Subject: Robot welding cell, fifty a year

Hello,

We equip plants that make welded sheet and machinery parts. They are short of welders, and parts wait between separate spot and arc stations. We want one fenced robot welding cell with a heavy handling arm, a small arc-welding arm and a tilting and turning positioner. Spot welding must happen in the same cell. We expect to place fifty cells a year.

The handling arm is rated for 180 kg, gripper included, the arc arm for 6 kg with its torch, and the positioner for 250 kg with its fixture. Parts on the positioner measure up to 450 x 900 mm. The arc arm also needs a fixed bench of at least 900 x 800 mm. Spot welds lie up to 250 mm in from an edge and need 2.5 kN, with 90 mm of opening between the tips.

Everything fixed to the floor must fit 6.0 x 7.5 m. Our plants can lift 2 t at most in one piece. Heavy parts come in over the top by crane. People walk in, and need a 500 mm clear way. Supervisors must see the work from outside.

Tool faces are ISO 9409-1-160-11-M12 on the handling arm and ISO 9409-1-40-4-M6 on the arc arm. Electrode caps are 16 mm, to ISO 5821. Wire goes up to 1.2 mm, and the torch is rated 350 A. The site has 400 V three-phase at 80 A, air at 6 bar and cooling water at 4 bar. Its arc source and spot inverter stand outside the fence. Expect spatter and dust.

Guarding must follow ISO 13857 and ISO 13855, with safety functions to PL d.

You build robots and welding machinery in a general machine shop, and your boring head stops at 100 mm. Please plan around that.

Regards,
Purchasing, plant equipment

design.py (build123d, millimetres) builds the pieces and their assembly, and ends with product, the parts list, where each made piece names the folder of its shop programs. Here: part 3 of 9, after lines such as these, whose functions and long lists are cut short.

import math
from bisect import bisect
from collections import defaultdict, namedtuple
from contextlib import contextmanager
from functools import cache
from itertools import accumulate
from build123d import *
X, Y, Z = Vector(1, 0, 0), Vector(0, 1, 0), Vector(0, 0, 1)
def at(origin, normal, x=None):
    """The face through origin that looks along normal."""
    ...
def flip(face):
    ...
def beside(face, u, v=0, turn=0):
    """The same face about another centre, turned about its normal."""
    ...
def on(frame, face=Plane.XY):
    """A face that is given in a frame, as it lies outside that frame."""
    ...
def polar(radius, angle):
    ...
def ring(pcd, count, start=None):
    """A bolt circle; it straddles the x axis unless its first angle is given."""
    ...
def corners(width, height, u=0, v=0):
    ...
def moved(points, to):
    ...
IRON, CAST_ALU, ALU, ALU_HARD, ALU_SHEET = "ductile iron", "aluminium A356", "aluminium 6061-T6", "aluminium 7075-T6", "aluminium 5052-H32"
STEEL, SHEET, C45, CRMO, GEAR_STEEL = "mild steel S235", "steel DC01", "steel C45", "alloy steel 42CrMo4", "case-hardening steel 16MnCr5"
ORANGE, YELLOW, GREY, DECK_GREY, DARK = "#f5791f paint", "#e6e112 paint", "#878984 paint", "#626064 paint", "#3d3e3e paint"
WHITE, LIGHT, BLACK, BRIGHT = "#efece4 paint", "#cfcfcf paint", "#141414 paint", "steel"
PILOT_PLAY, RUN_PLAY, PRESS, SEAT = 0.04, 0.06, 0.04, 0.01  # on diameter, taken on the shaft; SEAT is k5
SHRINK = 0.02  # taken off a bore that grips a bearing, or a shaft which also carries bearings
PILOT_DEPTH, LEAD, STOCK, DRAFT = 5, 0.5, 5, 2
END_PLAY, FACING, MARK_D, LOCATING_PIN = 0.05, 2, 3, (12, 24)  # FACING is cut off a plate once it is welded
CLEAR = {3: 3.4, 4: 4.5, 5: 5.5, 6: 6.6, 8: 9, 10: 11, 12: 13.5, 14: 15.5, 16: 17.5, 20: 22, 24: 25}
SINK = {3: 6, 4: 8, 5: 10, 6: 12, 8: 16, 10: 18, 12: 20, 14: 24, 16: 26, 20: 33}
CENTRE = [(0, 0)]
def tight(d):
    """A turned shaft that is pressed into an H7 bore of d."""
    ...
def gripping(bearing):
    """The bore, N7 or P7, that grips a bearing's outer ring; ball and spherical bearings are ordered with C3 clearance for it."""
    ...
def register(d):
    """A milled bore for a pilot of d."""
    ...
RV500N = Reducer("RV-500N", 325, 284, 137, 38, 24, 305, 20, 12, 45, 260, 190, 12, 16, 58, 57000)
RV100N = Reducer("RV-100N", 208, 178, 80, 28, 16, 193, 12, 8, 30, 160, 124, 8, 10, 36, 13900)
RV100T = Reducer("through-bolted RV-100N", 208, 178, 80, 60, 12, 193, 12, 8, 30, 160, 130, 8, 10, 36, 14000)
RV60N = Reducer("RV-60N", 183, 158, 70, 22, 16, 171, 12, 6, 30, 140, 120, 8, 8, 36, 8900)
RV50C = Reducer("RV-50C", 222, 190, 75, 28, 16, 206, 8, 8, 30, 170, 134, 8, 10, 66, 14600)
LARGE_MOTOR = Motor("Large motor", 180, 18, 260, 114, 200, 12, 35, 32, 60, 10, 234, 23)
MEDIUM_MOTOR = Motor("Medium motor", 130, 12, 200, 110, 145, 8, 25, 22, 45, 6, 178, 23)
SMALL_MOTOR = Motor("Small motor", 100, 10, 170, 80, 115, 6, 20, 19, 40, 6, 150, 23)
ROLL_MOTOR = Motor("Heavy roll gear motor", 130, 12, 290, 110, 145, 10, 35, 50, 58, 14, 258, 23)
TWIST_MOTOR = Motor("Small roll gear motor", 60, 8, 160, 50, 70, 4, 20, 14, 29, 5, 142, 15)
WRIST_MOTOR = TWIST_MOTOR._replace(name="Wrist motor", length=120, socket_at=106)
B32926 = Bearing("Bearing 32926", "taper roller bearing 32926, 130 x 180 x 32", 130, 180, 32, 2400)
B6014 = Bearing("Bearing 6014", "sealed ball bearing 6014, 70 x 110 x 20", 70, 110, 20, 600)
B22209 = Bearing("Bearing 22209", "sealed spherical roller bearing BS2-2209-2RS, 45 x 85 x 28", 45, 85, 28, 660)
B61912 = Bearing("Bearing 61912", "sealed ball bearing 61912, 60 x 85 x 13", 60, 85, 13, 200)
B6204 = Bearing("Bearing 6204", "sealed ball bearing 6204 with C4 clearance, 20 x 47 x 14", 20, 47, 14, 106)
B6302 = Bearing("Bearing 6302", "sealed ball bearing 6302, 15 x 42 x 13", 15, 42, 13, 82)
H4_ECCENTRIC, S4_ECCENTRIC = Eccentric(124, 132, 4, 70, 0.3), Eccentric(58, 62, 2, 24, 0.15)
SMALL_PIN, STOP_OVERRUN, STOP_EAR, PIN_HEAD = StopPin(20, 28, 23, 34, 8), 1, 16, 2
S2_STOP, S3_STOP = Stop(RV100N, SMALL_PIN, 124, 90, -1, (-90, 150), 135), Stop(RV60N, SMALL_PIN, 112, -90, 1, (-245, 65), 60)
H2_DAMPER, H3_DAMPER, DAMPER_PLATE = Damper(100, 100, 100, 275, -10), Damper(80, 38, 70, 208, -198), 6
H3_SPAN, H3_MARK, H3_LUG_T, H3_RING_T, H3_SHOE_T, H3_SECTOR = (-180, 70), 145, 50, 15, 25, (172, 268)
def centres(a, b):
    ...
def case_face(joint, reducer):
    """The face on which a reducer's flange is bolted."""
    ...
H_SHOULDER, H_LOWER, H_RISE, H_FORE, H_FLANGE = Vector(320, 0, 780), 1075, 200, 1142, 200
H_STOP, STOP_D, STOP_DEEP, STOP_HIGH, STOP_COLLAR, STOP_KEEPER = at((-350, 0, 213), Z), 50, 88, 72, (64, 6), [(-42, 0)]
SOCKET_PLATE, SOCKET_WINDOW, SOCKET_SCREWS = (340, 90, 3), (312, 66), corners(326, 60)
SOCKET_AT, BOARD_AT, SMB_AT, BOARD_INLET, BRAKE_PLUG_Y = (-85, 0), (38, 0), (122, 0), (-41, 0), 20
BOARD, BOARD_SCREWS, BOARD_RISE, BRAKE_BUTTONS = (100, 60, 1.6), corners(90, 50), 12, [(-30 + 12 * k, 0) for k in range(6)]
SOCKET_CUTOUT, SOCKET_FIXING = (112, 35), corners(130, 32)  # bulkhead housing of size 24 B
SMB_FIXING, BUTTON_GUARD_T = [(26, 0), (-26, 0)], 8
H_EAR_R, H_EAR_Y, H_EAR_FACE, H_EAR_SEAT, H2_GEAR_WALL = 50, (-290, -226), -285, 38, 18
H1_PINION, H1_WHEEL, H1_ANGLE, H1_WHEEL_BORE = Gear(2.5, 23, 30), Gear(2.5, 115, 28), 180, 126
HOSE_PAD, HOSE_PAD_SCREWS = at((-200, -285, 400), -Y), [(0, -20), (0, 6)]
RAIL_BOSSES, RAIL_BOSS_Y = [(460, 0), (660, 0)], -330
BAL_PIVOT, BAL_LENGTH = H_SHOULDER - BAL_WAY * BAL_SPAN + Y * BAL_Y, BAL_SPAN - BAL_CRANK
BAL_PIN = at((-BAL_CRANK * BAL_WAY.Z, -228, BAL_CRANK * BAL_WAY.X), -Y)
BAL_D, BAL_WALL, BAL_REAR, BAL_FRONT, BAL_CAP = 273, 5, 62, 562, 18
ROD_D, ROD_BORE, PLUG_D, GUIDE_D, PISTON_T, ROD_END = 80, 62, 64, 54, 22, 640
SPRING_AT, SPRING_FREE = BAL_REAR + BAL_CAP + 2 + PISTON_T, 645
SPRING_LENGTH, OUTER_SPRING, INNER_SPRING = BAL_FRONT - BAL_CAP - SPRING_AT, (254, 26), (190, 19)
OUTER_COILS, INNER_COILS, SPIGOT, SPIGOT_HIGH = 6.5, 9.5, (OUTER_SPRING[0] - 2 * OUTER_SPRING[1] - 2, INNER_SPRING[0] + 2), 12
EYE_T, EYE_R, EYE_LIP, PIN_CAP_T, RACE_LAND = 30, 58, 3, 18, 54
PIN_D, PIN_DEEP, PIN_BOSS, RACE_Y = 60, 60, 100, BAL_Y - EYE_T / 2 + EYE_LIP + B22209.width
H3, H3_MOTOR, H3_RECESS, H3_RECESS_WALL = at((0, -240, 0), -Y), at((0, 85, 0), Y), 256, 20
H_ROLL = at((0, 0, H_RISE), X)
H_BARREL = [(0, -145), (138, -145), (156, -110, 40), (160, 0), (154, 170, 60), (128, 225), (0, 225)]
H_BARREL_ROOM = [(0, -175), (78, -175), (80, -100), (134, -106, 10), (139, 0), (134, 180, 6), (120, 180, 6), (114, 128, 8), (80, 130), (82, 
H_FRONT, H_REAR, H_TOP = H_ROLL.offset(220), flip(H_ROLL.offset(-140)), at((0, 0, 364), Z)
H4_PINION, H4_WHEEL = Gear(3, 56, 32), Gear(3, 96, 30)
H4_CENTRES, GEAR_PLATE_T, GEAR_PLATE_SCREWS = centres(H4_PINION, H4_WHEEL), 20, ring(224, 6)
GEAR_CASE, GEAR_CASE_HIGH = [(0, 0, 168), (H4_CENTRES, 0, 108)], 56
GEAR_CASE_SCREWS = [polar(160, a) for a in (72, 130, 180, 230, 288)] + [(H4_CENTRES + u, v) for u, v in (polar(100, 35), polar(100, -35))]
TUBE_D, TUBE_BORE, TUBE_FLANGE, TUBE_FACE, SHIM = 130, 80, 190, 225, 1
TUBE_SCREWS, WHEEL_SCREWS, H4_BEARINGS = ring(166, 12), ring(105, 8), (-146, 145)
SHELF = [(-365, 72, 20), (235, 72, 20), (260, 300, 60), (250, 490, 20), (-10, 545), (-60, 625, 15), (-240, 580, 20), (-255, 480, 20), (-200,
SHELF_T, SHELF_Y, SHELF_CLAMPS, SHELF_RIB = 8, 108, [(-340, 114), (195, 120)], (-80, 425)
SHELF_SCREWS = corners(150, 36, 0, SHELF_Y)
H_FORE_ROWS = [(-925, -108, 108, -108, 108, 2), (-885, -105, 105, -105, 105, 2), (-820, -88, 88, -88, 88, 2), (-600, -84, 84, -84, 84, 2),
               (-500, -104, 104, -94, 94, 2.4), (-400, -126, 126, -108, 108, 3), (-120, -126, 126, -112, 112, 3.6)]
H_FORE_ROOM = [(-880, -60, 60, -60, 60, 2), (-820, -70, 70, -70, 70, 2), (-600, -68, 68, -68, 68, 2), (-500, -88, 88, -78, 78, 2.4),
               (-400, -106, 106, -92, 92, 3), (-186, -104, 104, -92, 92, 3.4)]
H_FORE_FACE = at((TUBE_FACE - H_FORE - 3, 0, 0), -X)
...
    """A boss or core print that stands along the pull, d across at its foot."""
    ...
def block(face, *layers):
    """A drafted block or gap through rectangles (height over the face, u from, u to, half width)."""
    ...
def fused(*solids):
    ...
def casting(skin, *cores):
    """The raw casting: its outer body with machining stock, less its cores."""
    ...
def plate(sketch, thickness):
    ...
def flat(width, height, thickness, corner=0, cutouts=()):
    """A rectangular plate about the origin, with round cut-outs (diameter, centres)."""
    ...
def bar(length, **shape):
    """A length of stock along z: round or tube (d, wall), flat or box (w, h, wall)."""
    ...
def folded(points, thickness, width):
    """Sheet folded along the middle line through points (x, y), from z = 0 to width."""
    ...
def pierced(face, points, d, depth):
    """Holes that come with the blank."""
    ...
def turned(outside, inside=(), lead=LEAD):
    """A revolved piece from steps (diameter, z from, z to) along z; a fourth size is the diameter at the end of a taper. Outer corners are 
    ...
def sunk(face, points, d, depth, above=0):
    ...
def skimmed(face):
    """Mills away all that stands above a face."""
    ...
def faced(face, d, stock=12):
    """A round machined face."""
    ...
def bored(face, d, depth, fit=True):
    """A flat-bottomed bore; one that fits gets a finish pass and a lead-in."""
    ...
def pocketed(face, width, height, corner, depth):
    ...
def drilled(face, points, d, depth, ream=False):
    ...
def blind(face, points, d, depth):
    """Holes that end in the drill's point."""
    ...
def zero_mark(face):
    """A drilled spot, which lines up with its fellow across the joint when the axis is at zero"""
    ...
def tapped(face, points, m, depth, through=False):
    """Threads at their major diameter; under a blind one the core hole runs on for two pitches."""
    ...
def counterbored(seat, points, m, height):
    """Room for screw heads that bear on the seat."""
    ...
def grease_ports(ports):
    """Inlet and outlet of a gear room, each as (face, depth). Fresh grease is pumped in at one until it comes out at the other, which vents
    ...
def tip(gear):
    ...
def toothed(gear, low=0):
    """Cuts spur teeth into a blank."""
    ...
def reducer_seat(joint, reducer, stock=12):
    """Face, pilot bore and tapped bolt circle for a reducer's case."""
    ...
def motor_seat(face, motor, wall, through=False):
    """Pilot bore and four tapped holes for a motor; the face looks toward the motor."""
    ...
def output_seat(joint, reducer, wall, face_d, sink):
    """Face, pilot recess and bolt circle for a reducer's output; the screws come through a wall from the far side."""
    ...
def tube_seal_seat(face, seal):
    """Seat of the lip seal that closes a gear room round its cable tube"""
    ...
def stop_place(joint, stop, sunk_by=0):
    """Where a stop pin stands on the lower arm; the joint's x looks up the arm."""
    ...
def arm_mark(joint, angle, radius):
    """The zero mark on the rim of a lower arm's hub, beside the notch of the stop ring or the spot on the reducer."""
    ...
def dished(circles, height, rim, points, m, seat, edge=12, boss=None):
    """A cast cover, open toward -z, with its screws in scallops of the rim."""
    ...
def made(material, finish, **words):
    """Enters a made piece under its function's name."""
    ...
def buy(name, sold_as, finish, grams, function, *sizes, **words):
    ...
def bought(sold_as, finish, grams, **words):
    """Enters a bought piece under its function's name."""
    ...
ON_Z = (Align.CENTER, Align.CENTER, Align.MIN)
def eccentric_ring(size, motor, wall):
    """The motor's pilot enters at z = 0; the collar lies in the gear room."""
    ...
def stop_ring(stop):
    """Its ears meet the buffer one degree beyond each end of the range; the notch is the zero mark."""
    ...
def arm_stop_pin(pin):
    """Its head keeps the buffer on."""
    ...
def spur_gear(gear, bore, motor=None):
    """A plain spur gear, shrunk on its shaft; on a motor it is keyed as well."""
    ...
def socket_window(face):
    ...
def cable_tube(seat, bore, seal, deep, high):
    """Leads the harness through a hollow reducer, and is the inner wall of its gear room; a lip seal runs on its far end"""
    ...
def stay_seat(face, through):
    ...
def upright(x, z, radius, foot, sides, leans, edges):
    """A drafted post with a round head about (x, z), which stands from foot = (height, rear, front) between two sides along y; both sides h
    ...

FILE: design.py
@made(CAST_ALU, ORANGE)
def make_heavy_elbow_housing():
    cross = at((0, 0, 0), Y, X)
    foot = spun(cross, [(0, -186), (168, -186), (168, -125, 20), (156, -84, 30), (126, -50, 40), (126, 92), (0, 92)])
    gear_room = spun(cross, [(0, -215), (138, -215), (138, -104), (110, -98), (86, -56), (86, 58, 8), (53, 58), (53, 120), (0, 120)])
    recess = H3_RECESS / 2 + H3_RECESS_WALL  # the barrel's wall steps in round the seat of motor 3
    cross_wall = spun(cross, [(0, -215), (154, -215), (154, -88, 10), (120, -82), (102, -50), (102, 54, 8), (recess, 66, 16), (recess, 170), (0, 170)])
    roll_room = spun(H_ROLL, H_BARREL_ROOM).cut(cross_wall)
    pad = block(at((0, SHELF_Y, 0), X, Z), (-96, 255, 366, 31), (0.3, 252, 369, 34), (96, 255, 366, 31))
    with BuildPart() as housing:
        casting(fused(spun(H_ROLL, H_BARREL), ridged(foot, cross, -184, 90), pad), roll_room, ridged(gear_room, cross, -212, 118))
        faced(H_REAR, 344, 30)
        bored(H_REAR, gripping(B32926), 26)
        tapped(H_REAR, GEAR_PLATE_SCREWS, 8, 17)
        skimmed(H_FRONT)
        bored(H_FRONT, 220, 17)  # lip seal
        bored(H_FRONT.offset(-17), 196, 26, fit=False)
        bored(H_FRONT.offset(-43), gripping(B32926), B32926.width)
        reducer_seat(H3, RV500N)
        faced(H3_MOTOR, H3_RECESS, 70)
        motor_seat(H3_MOTOR, LARGE_MOTOR, 28)
        skimmed(H_TOP)
        tapped(H_TOP, SHELF_SCREWS, 10, 20)
        zero_mark(beside(H_FRONT, 0, 120))
        grease_ports(H3_PORTS + H4_BEARING_PORTS)
    return housing.part


@made(ALU, ORANGE)
def make_heavy_gear_plate():
    """Closes the rear gear case toward the housing, and carries motor 4; the rear bearing's ring is its pilot."""
    front, back = Plane.XY.offset(GEAR_PLATE_T), flip(Plane.XY)
    with BuildPart() as piece:
        with BuildSketch() as blank:
            add(hull(GEAR_CASE))
            Circle(B32926.outside / 2 - 3, mode=Mode.SUBTRACT)
            with Locations((H4_CENTRES, 0)):
                Circle(ROLL_MOTOR.pilot / 2 - 3, mode=Mode.SUBTRACT)
        plate(blank.sketch, GEAR_PLATE_T)
        bored(front, register(B32926.outside) + PILOT_PLAY, GEAR_PLATE_T)
        bored(beside(front, H4_CENTRES, -H4_ECCENTRIC.throw), register(H4_ECCENTRIC.d), GEAR_PLATE_T)
        tapped(beside(front, H4_CENTRES), ring(ROLL_MOTOR.pcd, 4), ROLL_MOTOR.m, GEAR_PLATE_T, through=True)
        drilled(front, GEAR_PLATE_SCREWS, CLEAR[8], GEAR_PLATE_T)
        tapped(front, GEAR_CASE_SCREWS, 6, GEAR_PLATE_T, through=True)
        counterbored(back.offset(-9), GEAR_PLATE_SCREWS, 8, 9)
    return piece.part


@made(C45, BRIGHT)
def make_heavy_eccentric_ring():
    """A tommy bar reaches its collar under the pinion."""
    with BuildPart() as piece:
        eccentric_ring(H4_ECCENTRIC, ROLL_MOTOR, GEAR_PLATE_T)
        blind(at((H4_ECCENTRIC.collar_d / 2, 0, GEAR_PLATE_T + H4_ECCENTRIC.collar_t / 2), X), CENTRE, 2.5, 10)
    return piece.part


@made(CAST_ALU, ORANGE)
def make_heavy_gear_cover():
    with BuildPart() as cover:
        dished(GEAR_CASE, GEAR_CASE_HIGH, 16, GEAR_CASE_SCREWS, 6, 18, 20, spun(Plane.XY.offset(GEAR_CASE_HIGH), [(75, 0), (76, -13), (86, -13), (87, 0)]))
        bored(Plane.XY.offset(GEAR_CASE_HIGH), 160, 14)  # lip seal round the cable way
        grease_ports(H4_GEAR_PORTS)
    return cover.part


def journals(d, start, first_end, second_start, end):
    """Two bearing seats, with the shaft relieved between them."""
    seat, relief = d + 2 * SEAT, d - 0.5
    return [(seat, start, first_end), (seat, first_end, first_end + 2, relief), (relief, second_start - 2, second_start, seat), (seat, second_start, end)]


@made(CRMO, BRIGHT)
def make_heavy_tube_shaft():
    """It slides through the front cone as far as its tight seat; the rear cone stays free to slide, and the shims set it."""
    rear, front = H4_BEARINGS
    with BuildPart() as shaft:
        turned([(TUBE_D - SHRINK, rear - 5, front - 2), (TUBE_D - SHRINK, front - 2, front, TUBE_D + 0.05), (TUBE_D + 0.05, front, front + B32926.width),
                (144, front + B32926.width, TUBE_FACE - 30), (TUBE_FLANGE - PILOT_PLAY, TUBE_FACE - 30, TUBE_FACE)], [(TUBE_BORE, rear - 5, TUBE_FACE)])
        drilled(Plane.XY.offset(TUBE_FACE), TUBE_SCREWS, CLEAR[10], 30)
        tapped(flip(Plane.XY.offset(rear - 5)), WHEEL_SCREWS, 10, 30)
    return shaft.part


@made(GEAR_STEEL, BRIGHT)
def make_heavy_roll_wheel():
    with BuildPart() as wheel:
        turned([(144, SHIM, 20), (tip(H4_WHEEL), 20, 20 + H4_WHEEL.width), (140, 20 + H4_WHEEL.width, 74)], [(TUBE_D, SHIM, 5), (TUBE_BORE, 5, 74)])
        drilled(Plane.XY.offset(74), WHEEL_SCREWS, CLEAR[10], 69)
        counterbored(Plane.XY.offset(58), WHEEL_SCREWS, 10, 16)
        toothed(H4_WHEEL, 20)
    return wheel.part


@made(GEAR_STEEL, BRIGHT)
def make_heavy_roll_pinion():
    with BuildPart() as pinion:
        spur_gear(H4_PINION, ROLL_MOTOR.shaft, ROLL_MOTOR)
    return pinion.part


@made(GEAR_STEEL, BRIGHT)
def make_heavy_centre_wheel():
    with BuildPart() as wheel:
        spur_gear(H1_WHEEL, H1_WHEEL_BORE)
    return wheel.part


@made(GEAR_STEEL, BRIGHT)
def make_heavy_swing_pinion():
    with BuildPart() as pinion:
        spur_gear(H1_PINION, LARGE_MOTOR.shaft, LARGE_MOTOR)
    return pinion.part

@made(CAST_ALU, ORANGE)
def make_heavy_forearm():
    across = at((0, 0, 0), Y, Z)
    cheeks = [ridged(Solid.extrude(at((0, hand * 92, 0), -Y) * hull(CHEEK, -2), Y * (hand * 50)), across, *sorted((hand * 94, hand * 139))) for hand in (1, -1)]
    fork = block(Plane.XY, (-140, -204, 200, FORK_GAP + 3), (0.3, -128, 200, FORK_GAP), (140, -204, 200, FORK_GAP + 3))
    tube = ridged(body(H_FORE_ROWS), at((0, 0, 0), X, Z), -924.5, 0)
    room = fused(body(H_FORE_ROOM, end=(24, "flat")), barrel(at((0, 0, 0), X, Z), TUBE_BORE, -970, -860), barrel(at((-2 * H5_STEP, 0, 0), Y, Z), 164, -175, 175))
    with BuildPart() as forearm:
        casting(fused(tube, *cheeks).cut(fork), room)
        for side in (LEFT_CHEEK, RIGHT_CHEEK):
            skimmed(side)
            tapped(side, CHEEK_SCREWS, 6, 14)
        bored(LEFT_CHEEK, register(RV100T.body_d), 32)
        tapped(LEFT_CHEEK, ring(RV100T.pcd, RV100T.count), RV100T.m, 20)
        bored(beside(LEFT_CHEEK, -2 * H5_STEP), register(TILT_PLATE_D), 60)
        tapped(beside(LEFT_CHEEK, -2 * H5_STEP), TILT_PLATE_SCREWS, 6, 20)
        bored(beside(LEFT_CHEEK, -H5_STEP), IDLER_FOOT, 20)
        bored(RIGHT_CHEEK, gripping(B6014), B6014.width)
        bored(RIGHT_CHEEK.offset(-B6014.width), 100, 12, fit=False)
        skimmed(H_FORE_FACE)
        bored(H_FORE_FACE, register(TUBE_FLANGE), 3)
        tapped(H_FORE_FACE.offset(-3), TUBE_SCREWS, 10, 23)
        zero_mark(at((H_FORE_FACE.origin.X + 6, 0, 102), Z))
        zero_mark(at((CHEEK[0][2] + 2, -FORK_GAP - 7, 0), X))
    return forearm.part


@made(CAST_ALU, ORANGE)
def make_wrist_gear_cover():
    with BuildPart() as cover:
        dished(CHEEK, 45, 16, CHEEK_SCREWS, 6, 18, 18)
        grease_ports(H5_PORTS)
    return cover.part


@made(CAST_ALU, ORANGE)
def make_wrist_cable_cover():
    with BuildPart() as cover:
        dished(CHEEK, 32, 16, CHEEK_SCREWS, 6, 8, 16)
    return cover.part


@made(ALU, "aluminium")
def make_tilt_motor_plate():
    with BuildPart() as piece:
        turned([(TILT_PLATE_D - PILOT_PLAY, -8, 0), (208, 0, 12)], [(MEDIUM_MOTOR.pilot, -8, 12)])
        drilled(Plane.XY.offset(12), TILT_PLATE_SCREWS, CLEAR[6], 12)
        tapped(Plane.XY.offset(12), ring(MEDIUM_MOTOR.pcd, 4), MEDIUM_MOTOR.m, 20, through=True)
    return piece.part


@made(GEAR_STEEL, BRIGHT)
def make_tilt_gear():
    with BuildPart() as gear:
        spur_gear(H5_GEAR, MEDIUM_MOTOR.shaft, MEDIUM_MOTOR)
    return gear.part


@made(GEAR_STEEL, BRIGHT)
def make_tilt_idler_gear():
    with BuildPart() as gear:
        spur_gear(H5_GEAR, gripping(B6204))
    return gear.part


@made(C45, BRIGHT)
def make_idler_pin():
    """The bearing's inner ring stands still, so it is a sliding fit, between head and spacer."""
    top = H5_GEAR_AT + B6204.width
    with BuildPart() as pin:
        turned([(tight(IDLER_FOOT), -18, 0), (B6204.bore - SEAT, 0, top), (26, top, top + PIN_HEAD)])
    return pin.part


def spacer(bore, outside, length):
    turned([(outside, 0, length)], [(bore + 0.1, 0, length)], lead=0.2)


@made(C45, BRIGHT)
def make_idler_spacer():
    with BuildPart() as sleeve:
        spacer(B6204.bore, 27, H5_GEAR_AT)
    return sleeve.part


@made(C45, BRIGHT)
def make_heavy_trunnion():
    """Hollow, for the leads of motor 6."""
    with BuildPart() as pin:
        turned([(tight(B6014.bore - 4), -76, -55), (B6014.bore + 2 * SEAT, -55, 0), (80, 0, 4)], [(44, -76, 4)])
    return pin.part


@made(IRON, ORANGE)
def make_heavy_tilt_housing():
    axis = at((0, 0, 0), X, Z)
    nose = spun(axis, [(0, -96), (69, -96), (72, 50, 30), (95, 92, 14), (95, 144), (0, 144)])
    room = spun(axis, [(0, -125), (53, -125), (53, 94), (75, 94), (75, 175), (0, 175)])
    seat = H6.offset(-RV60N.length - 2 - TURN_PLATE_T)
    with BuildPart() as housing:
        casting(fused(ridged(nose, axis, -94, 142), barrel(at((0, 0, 0), Y, Z), 174, -83, 83)), ridged(room, axis, -122, 172))
        reducer_seat(H6, RV60N)
        bored(seat.offset(TURN_PLATE_T), register(154), TURN_PLATE_T)
        pocketed(seat, 104, 104, 14, 18)
        tapped(seat, TURN_PLATE_SCREWS, 6, 11)
        faced(flip(H5.offset(-PILOT_DEPTH)), 180, 20)
        bored(flip(H5.offset(-PILOT_DEPTH)), register(RV100T.out_d), PILOT_DEPTH)
        tapped(flip(H5), ring(RV100T.out_pcd, RV100T.out_count), RV100T.out_m, 15.5)
        bored(flip(H5), ANVIL_CAP[0], 27)  # way for the anvil that backs the input shaft while its gear is pressed on
        faced(TRUNNION_FACE, 180, 20)
        bored(TRUNNION_FACE, B6014.bore - 4, 42)
        skimmed(TILT_REAR)
        bored(at((TILT_REAR.origin.X, LEAD_WAY_Y + 6, 0), -X), 24, 60, fit=False)  # groove for the lead of motor 6, from the trunnion to the plug
        tapped(TILT_REAR, TILT_REAR_SCREWS, 5, 10)
        zero_mark(at((132, -95, 0), -Y))
        grease_ports(H6_PORTS)
    return housing.part


@made(ALU, ORANGE)
def make_tilt_housing_cover():
    """Cupped over the plug of motor 6; with the wrist tilted it faces out of the fork."""
    high = TILT_COVER_HIGH
    with BuildPart() as cover:
        turned([(136, 0, 3), (110, 3, high - 4), (110, high - 4, high, 102)], [(102, 0, high - 3), (0, high - 3, high)])
        drilled(flip(Plane.XY), TILT_REAR_SCREWS, CLEAR[5], 3)
    return cover.part


@made(ALU, "aluminium")
def make_turn_motor_plate():
    top = Plane.XY.offset(TURN_PLATE_T)
    with BuildPart() as piece:
        turned([(154 - PILOT_PLAY, 0, TURN_PLATE_T)], [(SMALL_MOTOR.pilot, 0, TURN_PLATE_T)])
        drilled(top, TURN_PLATE_SCREWS, CLEAR[6], TURN_PLATE_T)
        counterbored(top.offset(-7), TURN_PLATE_SCREWS, 6, 7)
        tapped(top, ring(SMALL_MOTOR.pcd, 4), SMALL_MOTOR.m, TURN_PLATE_T, through=True)
    return piece.part


@made(C45, "blackened steel")
def make_heavy_tool_flange():
    """ISO 9409-1-160-11-M12, with the 100 H7 pilot and the 12 H7 pin hole. It lies on liquid gasket, and closes the reducer's bore."""
    high = H_FLANGE - H6.origin.X
    top, points = Plane.XY.offset(high), ring(RV60N.out_pcd, RV60N.out_count)
    with BuildPart() as flange:
        turned([(200, -PILOT_DEPTH, high)], [(RV60N.out_d, -PILOT_DEPTH, 0), (0, 0, high - 8), (100, high - 8, high)])
        drilled(top, points, CLEAR[8], high)
        counterbored(top.offset(-9), points, 8, 9)
        tapped(top, H_TOOL_HOLES, 12, high + PILOT_DEPTH, through=True)
        drilled(top, H_TOOL_PIN, 12, high + PILOT_DEPTH, ream=True)
        zero_mark(at((100, 0, 0), X))
    return flange.part


@made("structural steel S355", "blackened steel")
def make_stop_pin():
    """The frame's lug meets it. It bears the drive's peak of 22 kN at 83 MPa; in a crash at full speed it bends at 160 kN,
    which loads its seat to 255 MPa, takes up the 3.6 kJ in 28 degrees, and is renewed."""
    with BuildPart() as pin:
        turned([(STOP_D - PILOT_PLAY, -STOP_DEEP, -STOP_COLLAR[1]), (STOP_COLLAR[0], -STOP_COLLAR[1], 0), (STOP_D, 0, STOP_HIGH)])
    return pin.part


def damper_screw_hole(damper):
    """The screw bears on a steel plate that is bonded into the damper's foot."""
    pierced(Plane.XY.offset(damper.length), CENTRE, SINK[10], damper.length - DAMPER_PLATE)
    pierced(Plane.XY.offset(DAMPER_PLATE), CENTRE, CLEAR[10], DAMPER_PLATE)


@bought("polyurethane stop buffer 100 x 100 on a steel plate, 92 Shore A, 3.9 kJ and 175 kN at 45 mm", "black rubber", 1200, material="TPU")
def make_heavy_shoulder_damper():
    with BuildPart() as damper:
        turned([(H2_DAMPER.wide, 0, H2_DAMPER.length)], lead=2)
        damper_screw_hole(H2_DAMPER)
    return damper.part


@bought("polyurethane stop buffer 80 x 38 x 70 on a steel plate, 95 Shore A, 1.7 kJ and 110 kN at 31 mm", "black rubber", 350, material="TPU")
def make_heavy_elbow_damper():
    with BuildPart() as damper:
        flat(H3_DAMPER.wide, H3_DAMPER.thick, H3_DAMPER.length, 4)
        damper_screw_hole(H3_DAMPER)
    return damper.part


def stop_sector():
    """Its flanks meet the dampers squarely, one degree beyond each end of the range."""
    first, last = H3_SPAN[1] + STOP_OVERRUN - 90, H3_SPAN[0] - STOP_OVERRUN + 270
    middle, reach = (first + last) / 2, H3_SECTOR[1]
    apex = polar((H3_LUG_T / 2 + H3_DAMPER.length) / math.sin(math.radians(last - middle)), middle)
    with BuildSketch(mode=Mode.PRIVATE) as sector:
        add(outline([apex, *moved([polar(reach, angle) for angle in (first, middle, last)], apex)]))
        Circle(reach, mode=Mode.INTERSECT)
        fillet(sector.vertices(), 3)
    return sector.sketch


@made("structural steel S355", ORANGE)
def make_heavy_elbow_stop_ring():
    """The reducer's twenty screws clamp it, and hold 32 kN m against the 19 of a crash; the notch is the zero mark."""
    rim, sector = RV500N.flange_d / 2 + 1, stop_sector()
    with BuildPart() as piece:
        with BuildSketch() as blank:
            Circle(rim)
            add(sector)
            Circle(RV500N.body_d / 2 + 0.25, mode=Mode.SUBTRACT)
            with Locations(polar(rim, H3_MARK)):
                Rectangle(MARK_D, MARK_D, rotation=H3_MARK + 45, mode=Mode.SUBTRACT)
        plate(blank.sketch, H3_RING_T)
        drilled(Plane.XY.offset(H3_RING_T), ring(RV500N.pcd, RV500N.count), CLEAR[RV500N.m], H3_RING_T)
    return piece.part


@made("structural steel S355", ORANGE)
def make_heavy_elbow_stop_shoe():
    """Welded onto the ring's sector, so that the dampers bear on their whole face."""
    sector = stop_sector()
    with BuildPart() as shoe:
        with BuildSketch() as blank:
            add(sector)
            Circle(H3_SECTOR[0], mode=Mode.SUBTRACT)
        plate(blank.sketch, H3_SHOE_T)
    return shoe.part


# ---------------------------------------------------------------- Balancer
def pin_journal(start):
    """A sliding seat, a little shorter than the inner ring that the cap clamps."""
    return (B22209.bore - SEAT, start, start + B22209.width - 0.5)


@made(CRMO, BRIGHT)
def make_balancer_front_pin():
    """Its collar is drawn against the arm. At 32 kN the shank would bend to 117 MPa without it, and the journal bends to 50."""
    race = BAL_PIN.origin.Y - RACE_Y
    with BuildPart() as pin:
        turned([(tight(PIN_D), 2 - PIN_DEEP, 0), (70, 0, race - 8), (RACE_LAND, race - 8, race), pin_journal(race)])
        drilled(Plane.XY.offset(pin_journal(race)[2]), CENTRE, CLEAR[16], pin_journal(race)[2] + PIN_DEEP - 2)
    return pin.part


@made(CRMO, BRIGHT)
def make_balancer_rear_pin():
    race = H_EAR_FACE - RACE_Y
    with BuildPart() as pin:
        turned([(tight(B22209.bore), 0.5 - H_EAR_SEAT, 0), (RACE_LAND, 0, race), pin_journal(race)])
        drilled(Plane.XY.offset(pin_journal(race)[2]), CENTRE, CLEAR[16], pin_journal(race)[2] + H_EAR_SEAT - 0.5)
    return pin.part


@made(C45, ORANGE)
def make_balancer_pin_cap():
    """Clamps the bearing's inner ring, shields its seal, and keeps the eye on should the bearing break."""
    with BuildPart() as cap:
        turned([(RACE_LAND, 0, 5), (96, 5, PIN_CAP_T)], [(CLEAR[16], 0, PIN_CAP_T)])
    return cap.part


def eye(reach, width):
    """A plate eye about the origin with a seat for its roller bearing; its foot lies at x = reach."""
    plate(outline([(reach, -width / 2), (reach, width / 2), (20, EYE_R, 40), (-EYE_R, EYE_R, EYE_R - 4), (-EYE_R, -EYE_R, EYE_R - 4), (20, -EYE_R, 40)]), EYE_T)
    bored(Plane.XY.offset(EYE_T), gripping(B22209), EYE_T - EYE_LIP)
    bored(Plane.XY.offset(EYE_LIP), 76, EYE_LIP, fit=False)


@made("structural steel S355", ORANGE)
def make_balancer_rear_eye():
    with BuildPart() as piece:
        eye(BAL_REAR, 124)
    return piece.part


@made("structural steel S355", ORANGE)
def make_balancer_rod_eye():
    with BuildPart() as piece:
        eye(BAL_LENGTH - ROD_END - 8, 66)
    return piece.part


@made("structural steel S355", ORANGE)
def make_balancer_rod_plug():
    with BuildPart() as plug:
        turned([(PLUG_D - PILOT_PLAY, ROD_END - 56, ROD_END), (ROD_D, ROD_END, ROD_END + 8)])
        drilled(at((ROD_D / 2, 0, ROD_END - 30), X), CENTRE, 16, ROD_D, ream=True)
    return plug.part


@made(STEEL, ORANGE)
def make_balancer_shell():
    with BuildPart() as shell:
        bar(BAL_FRONT - BAL_REAR - 20, d=BAL_D, wall=BAL_WALL)
    return shell.part


@made(STEEL, ORANGE)
def make_balancer_rear_cap():
    with BuildPart() as cap:
        turned([(BAL_D - 8, 0, 4, BAL_D), (BAL_D, 4, 10), (BAL_D - 2 * BAL_WALL - 0.4, 10, BAL_CAP)], [(GUIDE_D, 0, BAL_CAP)])
    return cap.part


@made(STEEL, ORANGE)
def make_balancer_front_cap():
    with BuildPart() as cap:
        turned([(SPIGOT[0], -BAL_CAP - SPIGOT_HIGH, -BAL_CAP), (BAL_D - 2 * BAL_WALL - 0.4, -BAL_CAP, -10), (BAL_D, -10, -4), (BAL_D, -4, 0, BAL_D - 8)],
               [(SPIGOT[1], -BAL_CAP - SPIGOT_HIGH, -BAL_CAP), (92, -BAL_CAP, 0)])
    return cap.part


@made("phosphor bronze", "bronze")
def make_balancer_guide_ring():
    with BuildPart() as bush:
        turned([(tight(92), -BAL_CAP - 6, 0), (102, 0, 4)], [(ROD_D + 0.1, -BAL_CAP - 6, 4)])
    return bush.part


@made(STEEL, BRIGHT)
def make_balancer_guide_tube():
    with BuildPart() as tube:
        turned([(GUIDE_D - PILOT_PLAY, 1, BAL_CAP), (57, BAL_CAP, 420), (tight(50), 420, 460)], [(40, 1, 460)])
    return tube.part


@made("phosphor bronze", "bronze")
def make_balancer_guide_bush():
    with BuildPart() as bush:
        turned([(ROD_BORE - 0.4, 0, 40)], [(50, 0, 40)])
    return bush.part


@made("structural steel S355", "chrome")
def make_balancer_rod():
    low = SPRING_AT - PISTON_T
    with BuildPart() as rod:
        turned([(76 - PILOT_PLAY, low, SPRING_AT), (ROD_D - 0.1, SPRING_AT, ROD_END)], [(ROD_BORE, low, ROD_END - 58), (PLUG_D, ROD_END - 58, ROD_END)])
        drilled(at((ROD_D / 2, 0, ROD_END - 30), X), CENTRE, 16, ROD_D, ream=True)
    return rod.part


@made(STEEL, BRIGHT)
def make_balancer_piston():
    """A ring here and one on the front cap centre both springs, and keep them apart."""
    with BuildPart() as piston:
        turned([(OUTER_SPRING[0], 0, PISTON_T), (SPIGOT[0], PISTON_T, PISTON_T + SPIGOT_HIGH)], [(76, 0, PISTON_T), (SPIGOT[1], PISTON_T, PISTON_T + SPIGOT_HIGH)])
    return piston.part


def coil(outside, wire, length):
    Cylinder(outside / 2, length, align=ON_Z)
    Cylinder(outside / 2 - wire, length, align=ON_Z, mode=Mode.SUBTRACT)


@made("spring steel", "blackened steel")
def make_balancer_outer_spring():
    """Together the springs (86 N/mm) pull 18 kN upright and 32 kN at 85 degrees, where they take 5.5 kN m off the drive.
    This one is wound right-handed and the inner one left-handed; both are hot coiled, ground, peened and preset. It works up to 730 MPa, 47 mm short of solid."""
    with BuildPart() as spring:
        coil(*OUTER_SPRING, SPRING_LENGTH)
    return spring.part


@made("spring steel", "blackened steel")
def make_balancer_inner_spring():
    with BuildPart() as spring:
        coil(*INNER_SPRING, SPRING_LENGTH)
    return spring.part


def locating_pin(d, length):
    """Its foot is pressed in, and its head slides."""
    turned([(d + 0.03, 0, length / 2), (d - SEAT, length / 2, length)], lead=d / 10)


def make_round_pin(d, length):
    with BuildPart() as pin:
        locating_pin(d, length)
    return pin.part


def make_diamond_pin(d, length):
    """Its head bears only on two lands across y."""
    with BuildPart() as pin:
        locating_pin(d, length)
        for hand in (1, -1):
            relief = [(hand * u * d, v * d) for u, v in ((0.1, -0.55), (0.6, -0.55), (0.6, 0.55), (0.1, 0.55), (0.35, 0))]
            extrude(Plane.XY.offset(length / 2) * outline(relief), length / 2, dir=Z, mode=Mode.SUBTRACT)
    return pin.part


def make_dowel(d, length):
    with BuildPart() as pin:
        turned([(d, 0, length)], lead=d / 10)
    return pin.part


# ---------------------------------------------------------------- Dress pack
def saddle(bore, stock=0):
    """A ring on a foot that is tapped from below; stock is left in a bore that is machined."""
    with BuildSketch() as blank:
        Circle(bore / 2 + 12)
        with Locations((0, -CLAMP_HIGH / 2)):
            Rectangle(80, CLAMP_HIGH)
        Circle(bore / 2 - stock, mode=Mode.SUBTRACT)
    plate(blank.sketch, CLAMP_T)
    tapped(at((0, -CLAMP_HIGH, CLAMP_T / 2), -Y), CLAMP_SCREWS, 8, 14)


@made(ALU, LIGHT)
def make_hose_holder():
    """The seat of its sleeves is cut small, and bored to H7."""
    seat = HOSE_D + 12
    with BuildPart() as holder:
        saddle(seat, stock=1)
        bored(Plane.XY.offset(CLAMP_T), seat, CLAMP_T)
    return holder.part


@made(ALU, LIGHT)
def make_guard_holder():
    with BuildPart() as holder:
        saddle(GUARD_D - 6)
    return holder.part


@made("PA12", "#4a4a4a plastic")
def make_hose_guard():
    """Two of these funnels face each other, and give the hose room to bow."""
    neck = HOSE_D + 11.5
    with BuildPart() as guard:
        turned([(GUARD_D - 6.5, -9, 0), (GUARD_D, 0, 20), (GUARD_D, 20, GUARD_LENGTH, neck + 5), (neck, GUARD_LENGTH, GUARD_LENGTH + 10)],
               [(GUARD_D - 13, -9, 10), (GUARD_D - 13, 10, 22, GUARD_D - 8), (GUARD_D - 8, 22, GUARD_LENGTH, HOSE_D + 5), (HOSE_D + 5, GUARD_LENGTH, GUARD_LENGTH + 10)], lead=0)
    return guard.part


@bought("split clamp insert with cuff for 70 mm corrugated hose, ribbed inside, for an 82 mm holder", "#efece4 plastic", 120, material="PA6")
def make_hose_clamp_insert():
    """Its halves are laid in the hose's corrugations, and pushed into the holder; one from each side holds the hose fast. The ribs are left out"""
    with BuildPart() as insert:
        turned([(tight(HOSE_D + 12), -CLAMP_T / 2 + 1, 0), (HOSE_D + 22, 0, 16)], [(HOSE_D, -CLAMP_T / 2 + 1, 16)])
    return insert.part


def make_hose_glide(length, mouth):
    """A sleeve in a holder, through which the hose slides."""
    with BuildPart() as glide:
        turned([(tight(HOSE_D + 12), -CLAMP_T / 2 + 1, 0), (HOSE_D + 22, 0, 12), (HOSE_D + 22, 12, length, mouth + 8)],
               [(HOSE_D + 4, -CLAMP_T / 2 + 1, 12), (HOSE_D + 4, 12, length, mouth)], lead=0)
    return glide.part


buy("Hose cuff", "sliding cuff for 70 mm corrugated hose, for an 82 mm holder", "#efece4 plastic", 140, make_hose_glide, 50, HOSE_D + 8, material="PA6")
buy("Hose glide", "sliding ring for 70 mm corrugated hose, for an 82 mm holder", "black plastic", 60, make_hose_glide, 20, HOSE_D + 12, material="PA6")
buy("Hose trumpet", "sliding trumpet for 70 mm corrugated hose, for an 82 mm holder", "black plastic", 170, make_hose_glide, 50, HOSE_D + 60, material="PA6")


@made(STEEL, ORANGE)
def make_hose_stay():
    """Holds the dress hose beside the balancer."""
    with BuildPart() as stay:
        folded(HOSE_STAY, RAIL_T, STAY_WIDE)
        pierced(at((HOSE_STAY[0][0] + RAIL_T / 2, 0, STAY_WIDE / 2), X), [(HOSE_PAD.origin.Z + v, 0) for _, v in HOSE_PAD_SCREWS], CLEAR[10], RAIL_T)
        pierced(at((STAY_CLAMP.Y, HOSE_STAY[-1][1] + RAIL_T / 2, STAY_WIDE / 2), Y), CLAMP_SCREWS, CLEAR[8], RAIL_T)
    return stay.part


def rail_face():
    """The rail's inner face on the lower arm; its x runs up the guard."""
    return beside(at(GUARD_MIDDLE + Y * (CLAMP_HIGH + RAIL_T), -Y), 0, 0, GUARD_LEAN)


def rail_points():
    step = GUARD_LENGTH + CLAMP_T
    return [tuple(rail_face().to_local_coords(Vector(x, 0, z)))[:2] for x, z in RAIL_BOSSES], [(u, v) for u in (-step, 0, step) for v, _ in CLAMP_SCREWS]


@made(ALU_SHEET, LIGHT)
def make_hose_rail():
    bosses, holders = rail_points()
    end = GUARD_LENGTH + 2 * CLAMP_T
    with BuildPart() as rail:
        with BuildSketch() as blank:
            add(outline([(end, -45, 10), (end, 45, 10), (-end, 45, 10), (-end, -45, 10), (-150, -100, 80), (60, -105, 80)]))
            with Locations(*bosses):
                Circle(CLEAR[12] / 2, mode=Mode.SUBTRACT)
            with Locations(*holders):
                Circle(CLEAR[8] / 2, mode=Mode.SUBTRACT)
        plate(blank.sketch, RAIL_T)
    return rail.part


@made(ALU, LIGHT)
def make_rail_spacer():
    with BuildPart() as spacer:
        bar(RAIL_BOSS_Y - rail_face().origin.Y, d=30, wall=8)
    return spacer.part


@made(ALU_SHEET, ORANGE)
def make_dress_shelf():
    with BuildPart() as shelf:
        with BuildSketch() as blank:
            add(outline(SHELF))
            with Locations(*SHELF_SCREWS):
                Circle(CLEAR[10] / 2, mode=Mode.SUBTRACT)
            with Locations(*[(x, y + v) for x, y in SHELF_CLAMPS for v, _ in CLAMP_SCREWS]):
                Circle(CLEAR[8] / 2, mode=Mode.SUBTRACT)
        plate(blank.sketch, SHELF_T)
    return shelf.part


@made(ALU_SHEET, ORANGE)
def make_shelf_rib():
    with BuildPart() as rib:
        plate(outline([(-180, 0), (180, 0), (180, 24, 8), (60, 50, 30), (-180, 24, 8)]), SHELF_T)
    return rib.part


# ---------------------------------------------------------------- Connector plate of both bases
@made(SHEET, ORANGE)
def make_connector_plate():
    with BuildPart() as piece:
        with BuildSketch() as blank:
            RectangleRounded(*SOCKET_PLATE[:2], 8)
            with Locations(SOCKET_AT):
                RectangleRounded(*SOCKET_CUTOUT, 3, mode=Mode.SUBTRACT)
            for d, points in ((CLEAR[5], SOCKET_SCREWS), (6, moved(SOCKET_FIXING, SOCKET_AT) + moved(BRAKE_BUTTONS, BOARD_AT)),
                              (CLEAR[4], moved(SMB_FIXING, SMB_AT)), (4.2, moved(BOARD_SCREWS, BOARD_AT))):
                with Locations(*points):
                    Circle(d / 2, mode=Mode.SUBTRACT)
        plate(blank.sketch, SOCKET_PLATE[2])
    return piece.part


@made(ALU, ORANGE)
def make_brake_button_guard():
    """The buttons lie 7 mm down in its slot, where only a fingertip reaches them."""
    with BuildPart() as guard:
        with BuildSketch() as blank:
            RectangleRounded(*BOARD[:2], 5)
            SlotCenterToCenter(BRAKE_BUTTONS[-1][0] - BRAKE_BUTTONS[0][0], 16, mode=Mode.SUBTRACT)
            with Locations(*BOARD_SCREWS):
                Circle(CLEAR[3] / 2, mode=Mode.SUBTRACT)
        plate(blank.sketch, BUTTON_GUARD_T)
    return guard.part


@bought("keyed modular bulkhead connector, size 24 B: earth, 9 pins 40 A and 12 pins 10 A at 690 V, 25 signal pins and an air coupling", "zinc steel", 480)
def make_harness_socket():
    with BuildPart() as socket:
        with BuildSketch():
            RectangleRounded(140, 43, 5)
        extrude(amount=4)
        with BuildSketch():
            RectangleRounded(120, 43, 5)
        extrude(amount=29)
        with BuildSketch():
            RectangleRounded(SOCKET_CUTOUT[0] - 2, SOCKET_CUTOUT[1] - 1, 3)
        extrude(amount=-30)
        pocketed(Plane.XY.offset(29), *SOCKET_CUTOUT, 3, 20)
        pierced(Plane.XY.offset(4), SOCKET_FIXING, CLEAR[4], 4)
    return socket.part


@bought("serial measurement board for six resolvers, 24 V, boxed with its 7.2 V back-up battery", "black plastic", 380)
def make_measurement_unit():
    with BuildPart() as unit:
        Box(64, 56, 90, align=ON_Z)
        tapped(flip(Plane.XY), SMB_FIXING, 4, 12)
    return unit.part


@made("FR4", "green")
def make_brake_release_board():
    with BuildPart() as board:
        flat(*BOARD, cutouts=[(3.2, BOARD_SCREWS)])
    return board.part


@bought("STANDOFF M3x12", "zinc steel", None)
def make_board_standoff():
    with BuildPart() as standoff:
        turned([(4.2, 0, BOARD_RISE)], [(3, 0, BOARD_RISE)], lead=0)
    return standoff.part


# ================================================================ Small arm
@made(IRON, ORANGE)
def make_small_base():
    floor, wall = Plane.XY.offset(-STOCK), S_BASE_WALL
    (rim, low), (waist, high) = S_FOOT_CONE
    neck = spun(Plane.XY, [(0, low), (rim, low), (waist, high), (120, S_BODY_HIGH - 2), (118, 174), (0, 174)])
    skin = fused(mound(floor, S_FOOT, S_FOOT_HIGH + STOCK, S_FOOT_EDGE), mound(floor, S_BODY, S_BODY_HIGH + STOCK, S_BODY_EDGE), neck)
    skin = skin.cut(*[peg(at((*p, 0), Z), S_BOLT_POCKET, high, S_BOLT_SEAT + 4) for p in S_BOLTS])
    hollow = fused(*[mound(floor.offset(-2), plan, top - wall + STOCK + 2, edge - wall, wall + 3) for plan, top, edge in ((S_FOOT, S_FOOT_HIGH - 3, S_FOOT_EDGE), (S_BODY, S_BODY_HIGH, S_BODY_EDGE))],
                   spun(Plane.XY, [(0, low - wall - 5), (rim, low - wall - 5), (waist - wall, high - wall), (0, high - wall)]))
    hollow = hollow.cut(peg(Plane.XY, 240, 160, 140), *sunk(S_SOCKETS, CENTRE, 600, 12, 20), *[peg(at((*p, 0), Z), S_BOLT_POCKET + 26, high, -10) for p in S_BOLTS])
    with BuildPart() as base:
        casting(skin, hollow)
        skimmed(flip(Plane.XY))
        output_seat(S1, RV50C, S_BASE_SEAT, 244, 5)
        bored(flip(S1), S_CABLE_WAY, 27)  # seat of the cable tube
        for spot in S_BOLTS:
            faced(at((*spot, S_BOLT_SEAT), Z), 32, 5)
        drilled(flip(Plane.XY), S_BOLTS, CLEAR[16], S_BOLT_SEAT)
        drilled(flip(Plane.XY), S_PINS, LOCATING_PIN[0], 15, ream=True)
        zero_mark(beside(flip(S1).offset(PILOT_DEPTH), RV50C.body_d / 2 + 9))
        socket_window(S_SOCKETS)
    return base.part


@made(ALU, "aluminium")
def make_small_cable_tube():
    with BuildPart() as tube:
        cable_tube(S_CABLE_WAY, S_CABLE_TUBE, S_TUBE_SEAL, 18, S_GEAR_ROOF + S_TUBE_SEAL[2] + 2 - S1.origin.Z)
    return tube.part

@made(IRON, ORANGE)
def make_small_frame():
    (low, high), (post_r, *post_foot) = S_SKIRT_Z, S_POST
    post = upright(S_SHOULDER.X, S_SHOULDER.Z, post_r, (low + 1, *post_foot), S_POST_Y, S_POST_LEANS, S_POST_EDGES)
    skirt = mound(Plane.XY.offset(low), S_SKIRT, high - low, S_SKIRT_EDGE)
    pocket = mound(Plane.XY.offset(low - 2), S_SKIRT, high - low - S_SKIRT_WALL + 2, S_SKIRT_EDGE - S_SKIRT_WALL, S_SKIRT_WALL)
    pocket = pocket.cut(peg(Plane.XY, 258, high, low - 10), peg(S1_MOTOR, 102, -8, -52), peg(S1_MOTOR, 140, 0, -12))
    gear_room = spun(Plane.XY, [(0, 190), (91, 190), (92, 240), (88, 240), (88, S_GEAR_ROOF, 4), (24, S_GEAR_ROOF), (23, 300), (0, 300)])
    notch, notch_wall = (mound(flip(Plane.XY.offset(330)), [(x, -y, r) for x, y, r in S_NOTCH[::-1]], 160, 0, inset) for inset in (0, -S_SKIRT_WALL))
    post_room = Solid.extrude(S2.offset(-58) * hull(S_POST_ROOM), Y * 28).cut(spun(S2, [(0, -100), (112, -100), (112, 0), (0, 0)]))
    post_room = fused(post_room, spun(S2, [(0, -78), (85, -78), (85, -47), (0, -47)]), peg(S_CORE_NECK, 16, 80, 120),
                      Solid.extrude(S2.offset(-59) * hull(S_POST_WAY), Y * 26))
    room = fused(pocket.cut(notch_wall), gear_room, peg(Plane.XY, 300, low - 16, low - 1), peg(at((-4, 20, 280), Z), 68, 0, 40))
    lug = ridged(Solid.extrude(Plane.XZ * outline(S_LIFTING_LUG), Y * -80), at((0, 0, S_LIFTING_LUG[0][1] - 1), Y, Z), *S_LUG_Y)
    with BuildPart() as frame:
        casting(fused(skirt.cut(notch), post, lug), fused(room, post_room))
        skimmed(case_face(S1, RV50C))
        reducer_seat(S1, RV50C)
        tube_seal_seat(flip(Plane.XY.offset(S_GEAR_ROOF)), S_TUBE_SEAL)
        tapped(Plane.XY.offset(high), S_GREASE_PLUGS, 8, high - S_GEAR_ROOF, through=True)
        drilled(at((S_EYE[0], S_LUG_Y[1], S_EYE[1]), Y), CENTRE, 22, S_LUG_Y[1] - S_LUG_Y[0])
        pocketed(S1_MOTOR.offset(10), 106, 106, 14, 10)
        bored(S1_MOTOR, SMALL_MOTOR.pilot, 42)
        tapped(S1_MOTOR, ring(SMALL_MOTOR.pcd, 4), SMALL_MOTOR.m, 18, through=True)
        reducer_seat(S2, RV100N, 20)
        faced(S2_MOTOR, 250, 26)
        motor_seat(S2_MOTOR, SMALL_MOTOR, S2_WALL + 1, through=True)
        tapped(S2_MOTOR, MOTOR_HOOD_SCREWS, 5, 14)
        stay_seat(S_STAY, through=True)
        grease_ports(S2_PORTS)
    return frame.part


@made(CRMO, "blackened steel")
def make_small_arm_stop_pin():
    with BuildPart() as pin:
        arm_stop_pin(SMALL_PIN)
    return pin.part


@made("structural steel S355", ORANGE)
def make_small_shoulder_stop_ring():
    with BuildPart() as piece:
        stop_ring(S2_STOP)
    return piece.part


@made("structural steel S355", ORANGE)
def make_small_elbow_stop_ring():
    with BuildPart() as piece:
        stop_ring(S3_STOP)
    return piece.part


def hood(circles, height, edge, points, flange=8):
    """A deep cast cover on a flange, open toward -z."""
    base = Plane.XY.offset(-2)
    casting(fused(mound(base, circles, flange + 2, 0), mound(base.offset(1), circles, height + 1, edge, 14, 1.5)), mound(base.offset(-1), circles, height - 2, edge - 5, 19, 1.5))
    skimmed(flip(Plane.XY))
    drilled(flip(Plane.XY), points, CLEAR[5], flange)


@made(CAST_ALU, ORANGE)
def make_small_motor_hood():
    with BuildPart() as cover:
        hood([(*p, 77) for p in corners(36, 36)], 225, 28, MOTOR_HOOD_SCREWS)
        drilled(HOOD_ENTRY, CENTRE, 30, 10)  # the plug is threaded through it first, and the slit grommet closes it round the lead
    return cover.part


@made(CAST_ALU, ORANGE)
def make_small_tail_hood():
    with BuildPart() as cover:
        hood(TAIL, TAIL_HIGH, 20, TAIL_HOOD_SCREWS)
        drilled(Plane.XY.offset(TAIL_HIGH), [TAIL_ENTRY], 28, 6)  # cable entry
    return cover.part


def small_stop_places():
    return stop_place(S_ARM_FOOT, S2_STOP), stop_place(S_ARM_HEAD, S3_STOP)


@made(IRON, ORANGE)
def make_small_lower_arm():
    foot, head = at((0, 0, 0), Y, Z), at((S_LOWER, 0, 0), Y, Z)
    stops = small_stop_places()
    skin = fused(body(S_LOWER_ROWS, (125, "y"), (96, "y")), barrel(foot, 184, -245, -108), barrel(head, 180, -245, -135),
                 *[barrel(at(face.origin, Y, Z), d, -24, 3) for face, d in zip(stops, (72, 54))])
    room = body(S_LOWER_ROOM, (113, "y"), (85, "y")).cut(*[Solid.make_cylinder(20, SMALL_PIN.seat + 8, flip(face)) for face in stops])
    room = fused(room, barrel(foot, HATCH_D, -280, -150), barrel(head, HATCH_D, -280, -178),
                 *[peg(at((*p, z), Z), *S_CABLE_CORE) for p, z in zip(S_CABLE_HOLES, S_CABLE_WALLS)])
    with BuildPart() as arm:
        casting(skin, room)
        for joint, stop, face, rim in zip((S_ARM_FOOT, S_ARM_HEAD), (S2_STOP, S3_STOP), stops, (92, 90)):
            output_seat(joint, stop.reducer, S_HUB_WALL, 200, 0)
            faced(joint.offset(S_HUB_WALL), HATCH_D - 3, 16)
            faced(face, 80)
            bored(face, SMALL_PIN.d, SMALL_PIN.seat)
            arm_mark(joint.offset(-2), stop.mark, rim)
        for x in (0, S_LOWER):
            faced(at((x, S_HATCH_Y, 0), -Y), 190)
            tapped(at((x, S_HATCH_Y, 0), -Y), HATCH_SCREWS, 5, 9)
    return arm.part


@made(SHEET, ORANGE)
def make_hatch_cover():
    with BuildPart() as cover:
        with BuildSketch() as disc:
            Circle(89)
            with Locations(*HATCH_SCREWS):
                Circle(CLEAR[5] / 2, mode=Mode.SUBTRACT)
        plate(disc.sketch, 3)
    return cover.part


@made(CAST_ALU, ORANGE)
def make_small_elbow_housing():
    cross = at((0, 0, 0), Y, X)
    foot = ridged(Solid.extrude(at((0, -114, 0), Y, X) * hull([(0, 0, 96), (0, centres(S3_PINION, S3_WHEEL), 68)]), Y * 90), cross, -112, -27)
    room = fused(body(S_HOUSING_ROOM, (10, "flat"), (12, "flat"), 0), spun(at((0, 0, 0), X), [(0, -120), (36, -120), (38, -80), (38, 140), (36, 185), (0, 185)]))
    room = room.cut(mound(flip(S_TOP), [(*p, 16) for p in FEEDER_FOOT_SCREWS], FEEDER_RIB, 3))
    pinion_axis = beside(cross, 0, centres(S3_PINION, S3_WHEEL))
    gear_room = fused(barrel(cross, 150, -150, -57), barrel(pinion_axis, 82, -76, -40), barrel(pinion_axis, 74, -60, 5))
    with BuildPart() as housing:
        casting(fused(body(S_HOUSING, draft=0), body(S_NOSE, draft=0), foot), room, gear_room)
        skimmed(S_REAR)
        bored(S_REAR, gripping(B61912), 10)
        pocketed(beside(S_REAR, S4_CENTRES), 64, 64, 6, 26)
        tapped(S_REAR, TAIL_PLATE_SCREWS, 6, 13)
        pocketed(beside(S_REAR, S4_CENTRES - 3, 37), 28, 34, 10, 26)  # motor 4 goes in with its plug on
        skimmed(S_FRONT)
        bored(S_FRONT, gripping(B61912), B61912.width)
        reducer_seat(S3, RV60N)
        bored(S3.offset(-RV60N.length - 2), RV60N.body_d - 1, 19, fit=False)
        pocketed(S3_MOTOR.offset(92), 106, 104, 14, 92)
        motor_seat(S3_MOTOR, SMALL_MOTOR, 10)
        skimmed(S_TOP)
        tapped(S_TOP, FEEDER_FOOT_SCREWS, 8, FEEDER_RIB, through=True)
        zero_mark(beside(S_FRONT, 0, 49))
        grease_ports(S3_PORTS)
    return housing.part


@made(ALU, ORANGE)
def make_small_tail_plate():
    """Carries motor 4; the rear bearing's ring is its pilot."""
    top = Plane.XY.offset(TAIL_T)
    with BuildPart() as piece:
        with BuildSketch() as blank:
            add(hull(TAIL))
            Circle(B61912.outside / 2 - 3, mode=Mode.SUBTRACT)
        plate(blank.sketch, TAIL_T)
        bored(top, B61912.outside + 0.05, TAIL_T)
        bored(beside(top, S4_CENTRES, S4_ECCENTRIC.throw), S4_ECCENTRIC.d, TAIL_T)
        tapped(beside(top, S4_CENTRES), ring(TWIST_MOTOR.pcd, 4), TWIST_MOTOR.m, TAIL_T, through=True)
        drilled(top, TAIL_PLATE_SCREWS, CLEAR[6], TAIL_T)
        drilled(top, TAIL_WAY, 20, TAIL_T)
        counterbored(top.offset(-7), TAIL_PLATE_SCREWS, 6, 7)
        tapped(top, TAIL_HOOD_SCREWS, 5, TAIL_T, through=True)
    return piece.part


@made(C45, BRIGHT)
def make_small_eccentric_ring():
    """A pin spanner reaches its face beside the pinion."""
    with BuildPart() as piece:
        eccentric_ring(S4_ECCENTRIC, TWIST_MOTOR, TAIL_T)
        blind(Plane.XY.offset(TAIL_T + S4_ECCENTRIC.collar_t), ring(48, 2), 4, 5)
    return piece.part


@made(ALU_HARD, ORANGE)
def make_small_forearm():
    """The tube shaft of axis 4, along z from axis 3."""
    face, rear, front = S_FORE + S_FORK_FACE.origin.X, S_REAR.origin.X, S_FRONT.origin.X
    pilot, seats = B61912.bore - PILOT_PLAY, journals(B61912.bore, rear - 3, rear + 13, front - 16, front)
    with BuildPart() as tube:
        turned([(pilot, rear - 25, rear - 3 - SHIM), (pilot, rear - 3 - SHIM, rear - 3, seats[0][0]), *seats, (68, front, front + 2),
                (84, front + 2, face - 12), (108, face - 12, face), (80 - PILOT_PLAY, face, face + 4)],
               [(gripping(B6302), rear - 25, rear - 12), (36, rear - 12, face - 9), (gripping(B6302), face - 9, face + 4)])
        drilled(Plane.XY.offset(face), S_FORK_SCREWS, CLEAR[5], 12)
        tapped(at((0, 0, rear - 25), -Z, Y), S4_WHEEL_SCREWS, 4, 10)
        zero_mark(at((0, 42, front + 8), Y))
    return tube.part


@made(GEAR_STEEL, BRIGHT)
def make_small_roll_wheel():
    """Its lip is screwed to the forearm's end, so that its hub clamps the bearings. Its spigot centres the console of the two wrist motors."""
    face = 12 + S4_WHEEL.width
    top = face + S4_WHEEL_LIP
    with BuildPart() as wheel:
        turned([(70, SHIM, 12), (tip(S4_WHEEL), 12, face), (CONSOLE_BORE - PILOT_PLAY, face, top)], [(B61912.bore, SHIM, face), (B6302.outside + 0.5, face, top)])
        drilled(Plane.XY.offset(top), S4_WHEEL_SCREWS, CLEAR[4], S4_WHEEL_LIP)
        tapped(Plane.XY.offset(face), CONSOLE_SCREWS, 4, S4_WHEEL.width, through=True)
        toothed(S4_WHEEL, 12)
    return wheel.part


@made(ALU, "aluminium")
def make_wrist_motor_console():
    top = Plane.XY.offset(CONSOLE_HIGH)
    with BuildPart() as console:
        turned([(122, 0, 6), (136, 6, CONSOLE_HIGH)], [(CONSOLE_BORE, 0, CONSOLE_HIGH - 10), (0, CONSOLE_HIGH - 10, CONSOLE_HIGH)])
        drilled(top, CONSOLE_SCREWS, CLEAR[4], CONSOLE_HIGH)
        tapped(top, DRUM_SCREWS, 4, 10, through=True)
        for hand in (1, -1):
            seat, points = beside(top, hand * WRIST_CENTRES), ring(WRIST_MOTOR.pcd, 4)
            bored(seat, WRIST_MOTOR.pilot, 11)
            tapped(seat, [p for p in points if p[0] * hand < 0], WRIST_MOTOR.m, 10, through=True)
            tapped(seat, [p for p in points if p[0] * hand > 0], WRIST_MOTOR.m, 14)
    return console.part


@made("PA12", "#4a4a4a plastic")
def make_wrist_lead_drum():
    """Turns with the two wrist motors. Their leads roll on it in a loop, and come in to the sockets through its window"""
    with BuildPart() as drum:
        turned([(DRUM_D, 0, DRUM_HIGH)], [(0, 0, DRUM_FLOOR), (DRUM_D - 4, DRUM_FLOOR, DRUM_HIGH)], lead=0)
        Box(DRUM_D + 2, WRIST_MOTOR.flange + 2, WRIST_MOTOR.flange_t + 5, align=ON_Z, mode=Mode.SUBTRACT)
        pierced(Plane.XY.offset(DRUM_FLOOR), CONSOLE_SCREWS, SINK[4], DRUM_FLOOR)
        pierced(Plane.XY.offset(DRUM_FLOOR), DRUM_SCREWS, CLEAR[4], DRUM_FLOOR)
        pocketed(on(Rot(0, 0, -45), at((DRUM_D / 2 + 1, 0, 29), X)), 48, 26, 6, 14)
    return drum.part


@made(GEAR_STEEL, BRIGHT)
def make_small_centre_wheel():
    with BuildPart() as wheel:
        spur_gear(S1_WHEEL, S1_WHEEL_BORE)
    return wheel.part


@made(GEAR_STEEL, BRIGHT)
def make_small_swing_pinion():
    with BuildPart() as pinion:
        spur_gear(S1_PINION, SMALL_MOTOR.shaft, SMALL_MOTOR)
    return pinion.part


@made(GEAR_STEEL, BRIGHT)
def make_small_elbow_wheel():
    with BuildPart() as wheel:
        spur_gear(S3_WHEEL, S3_WHEEL_BORE)
    return wheel.part
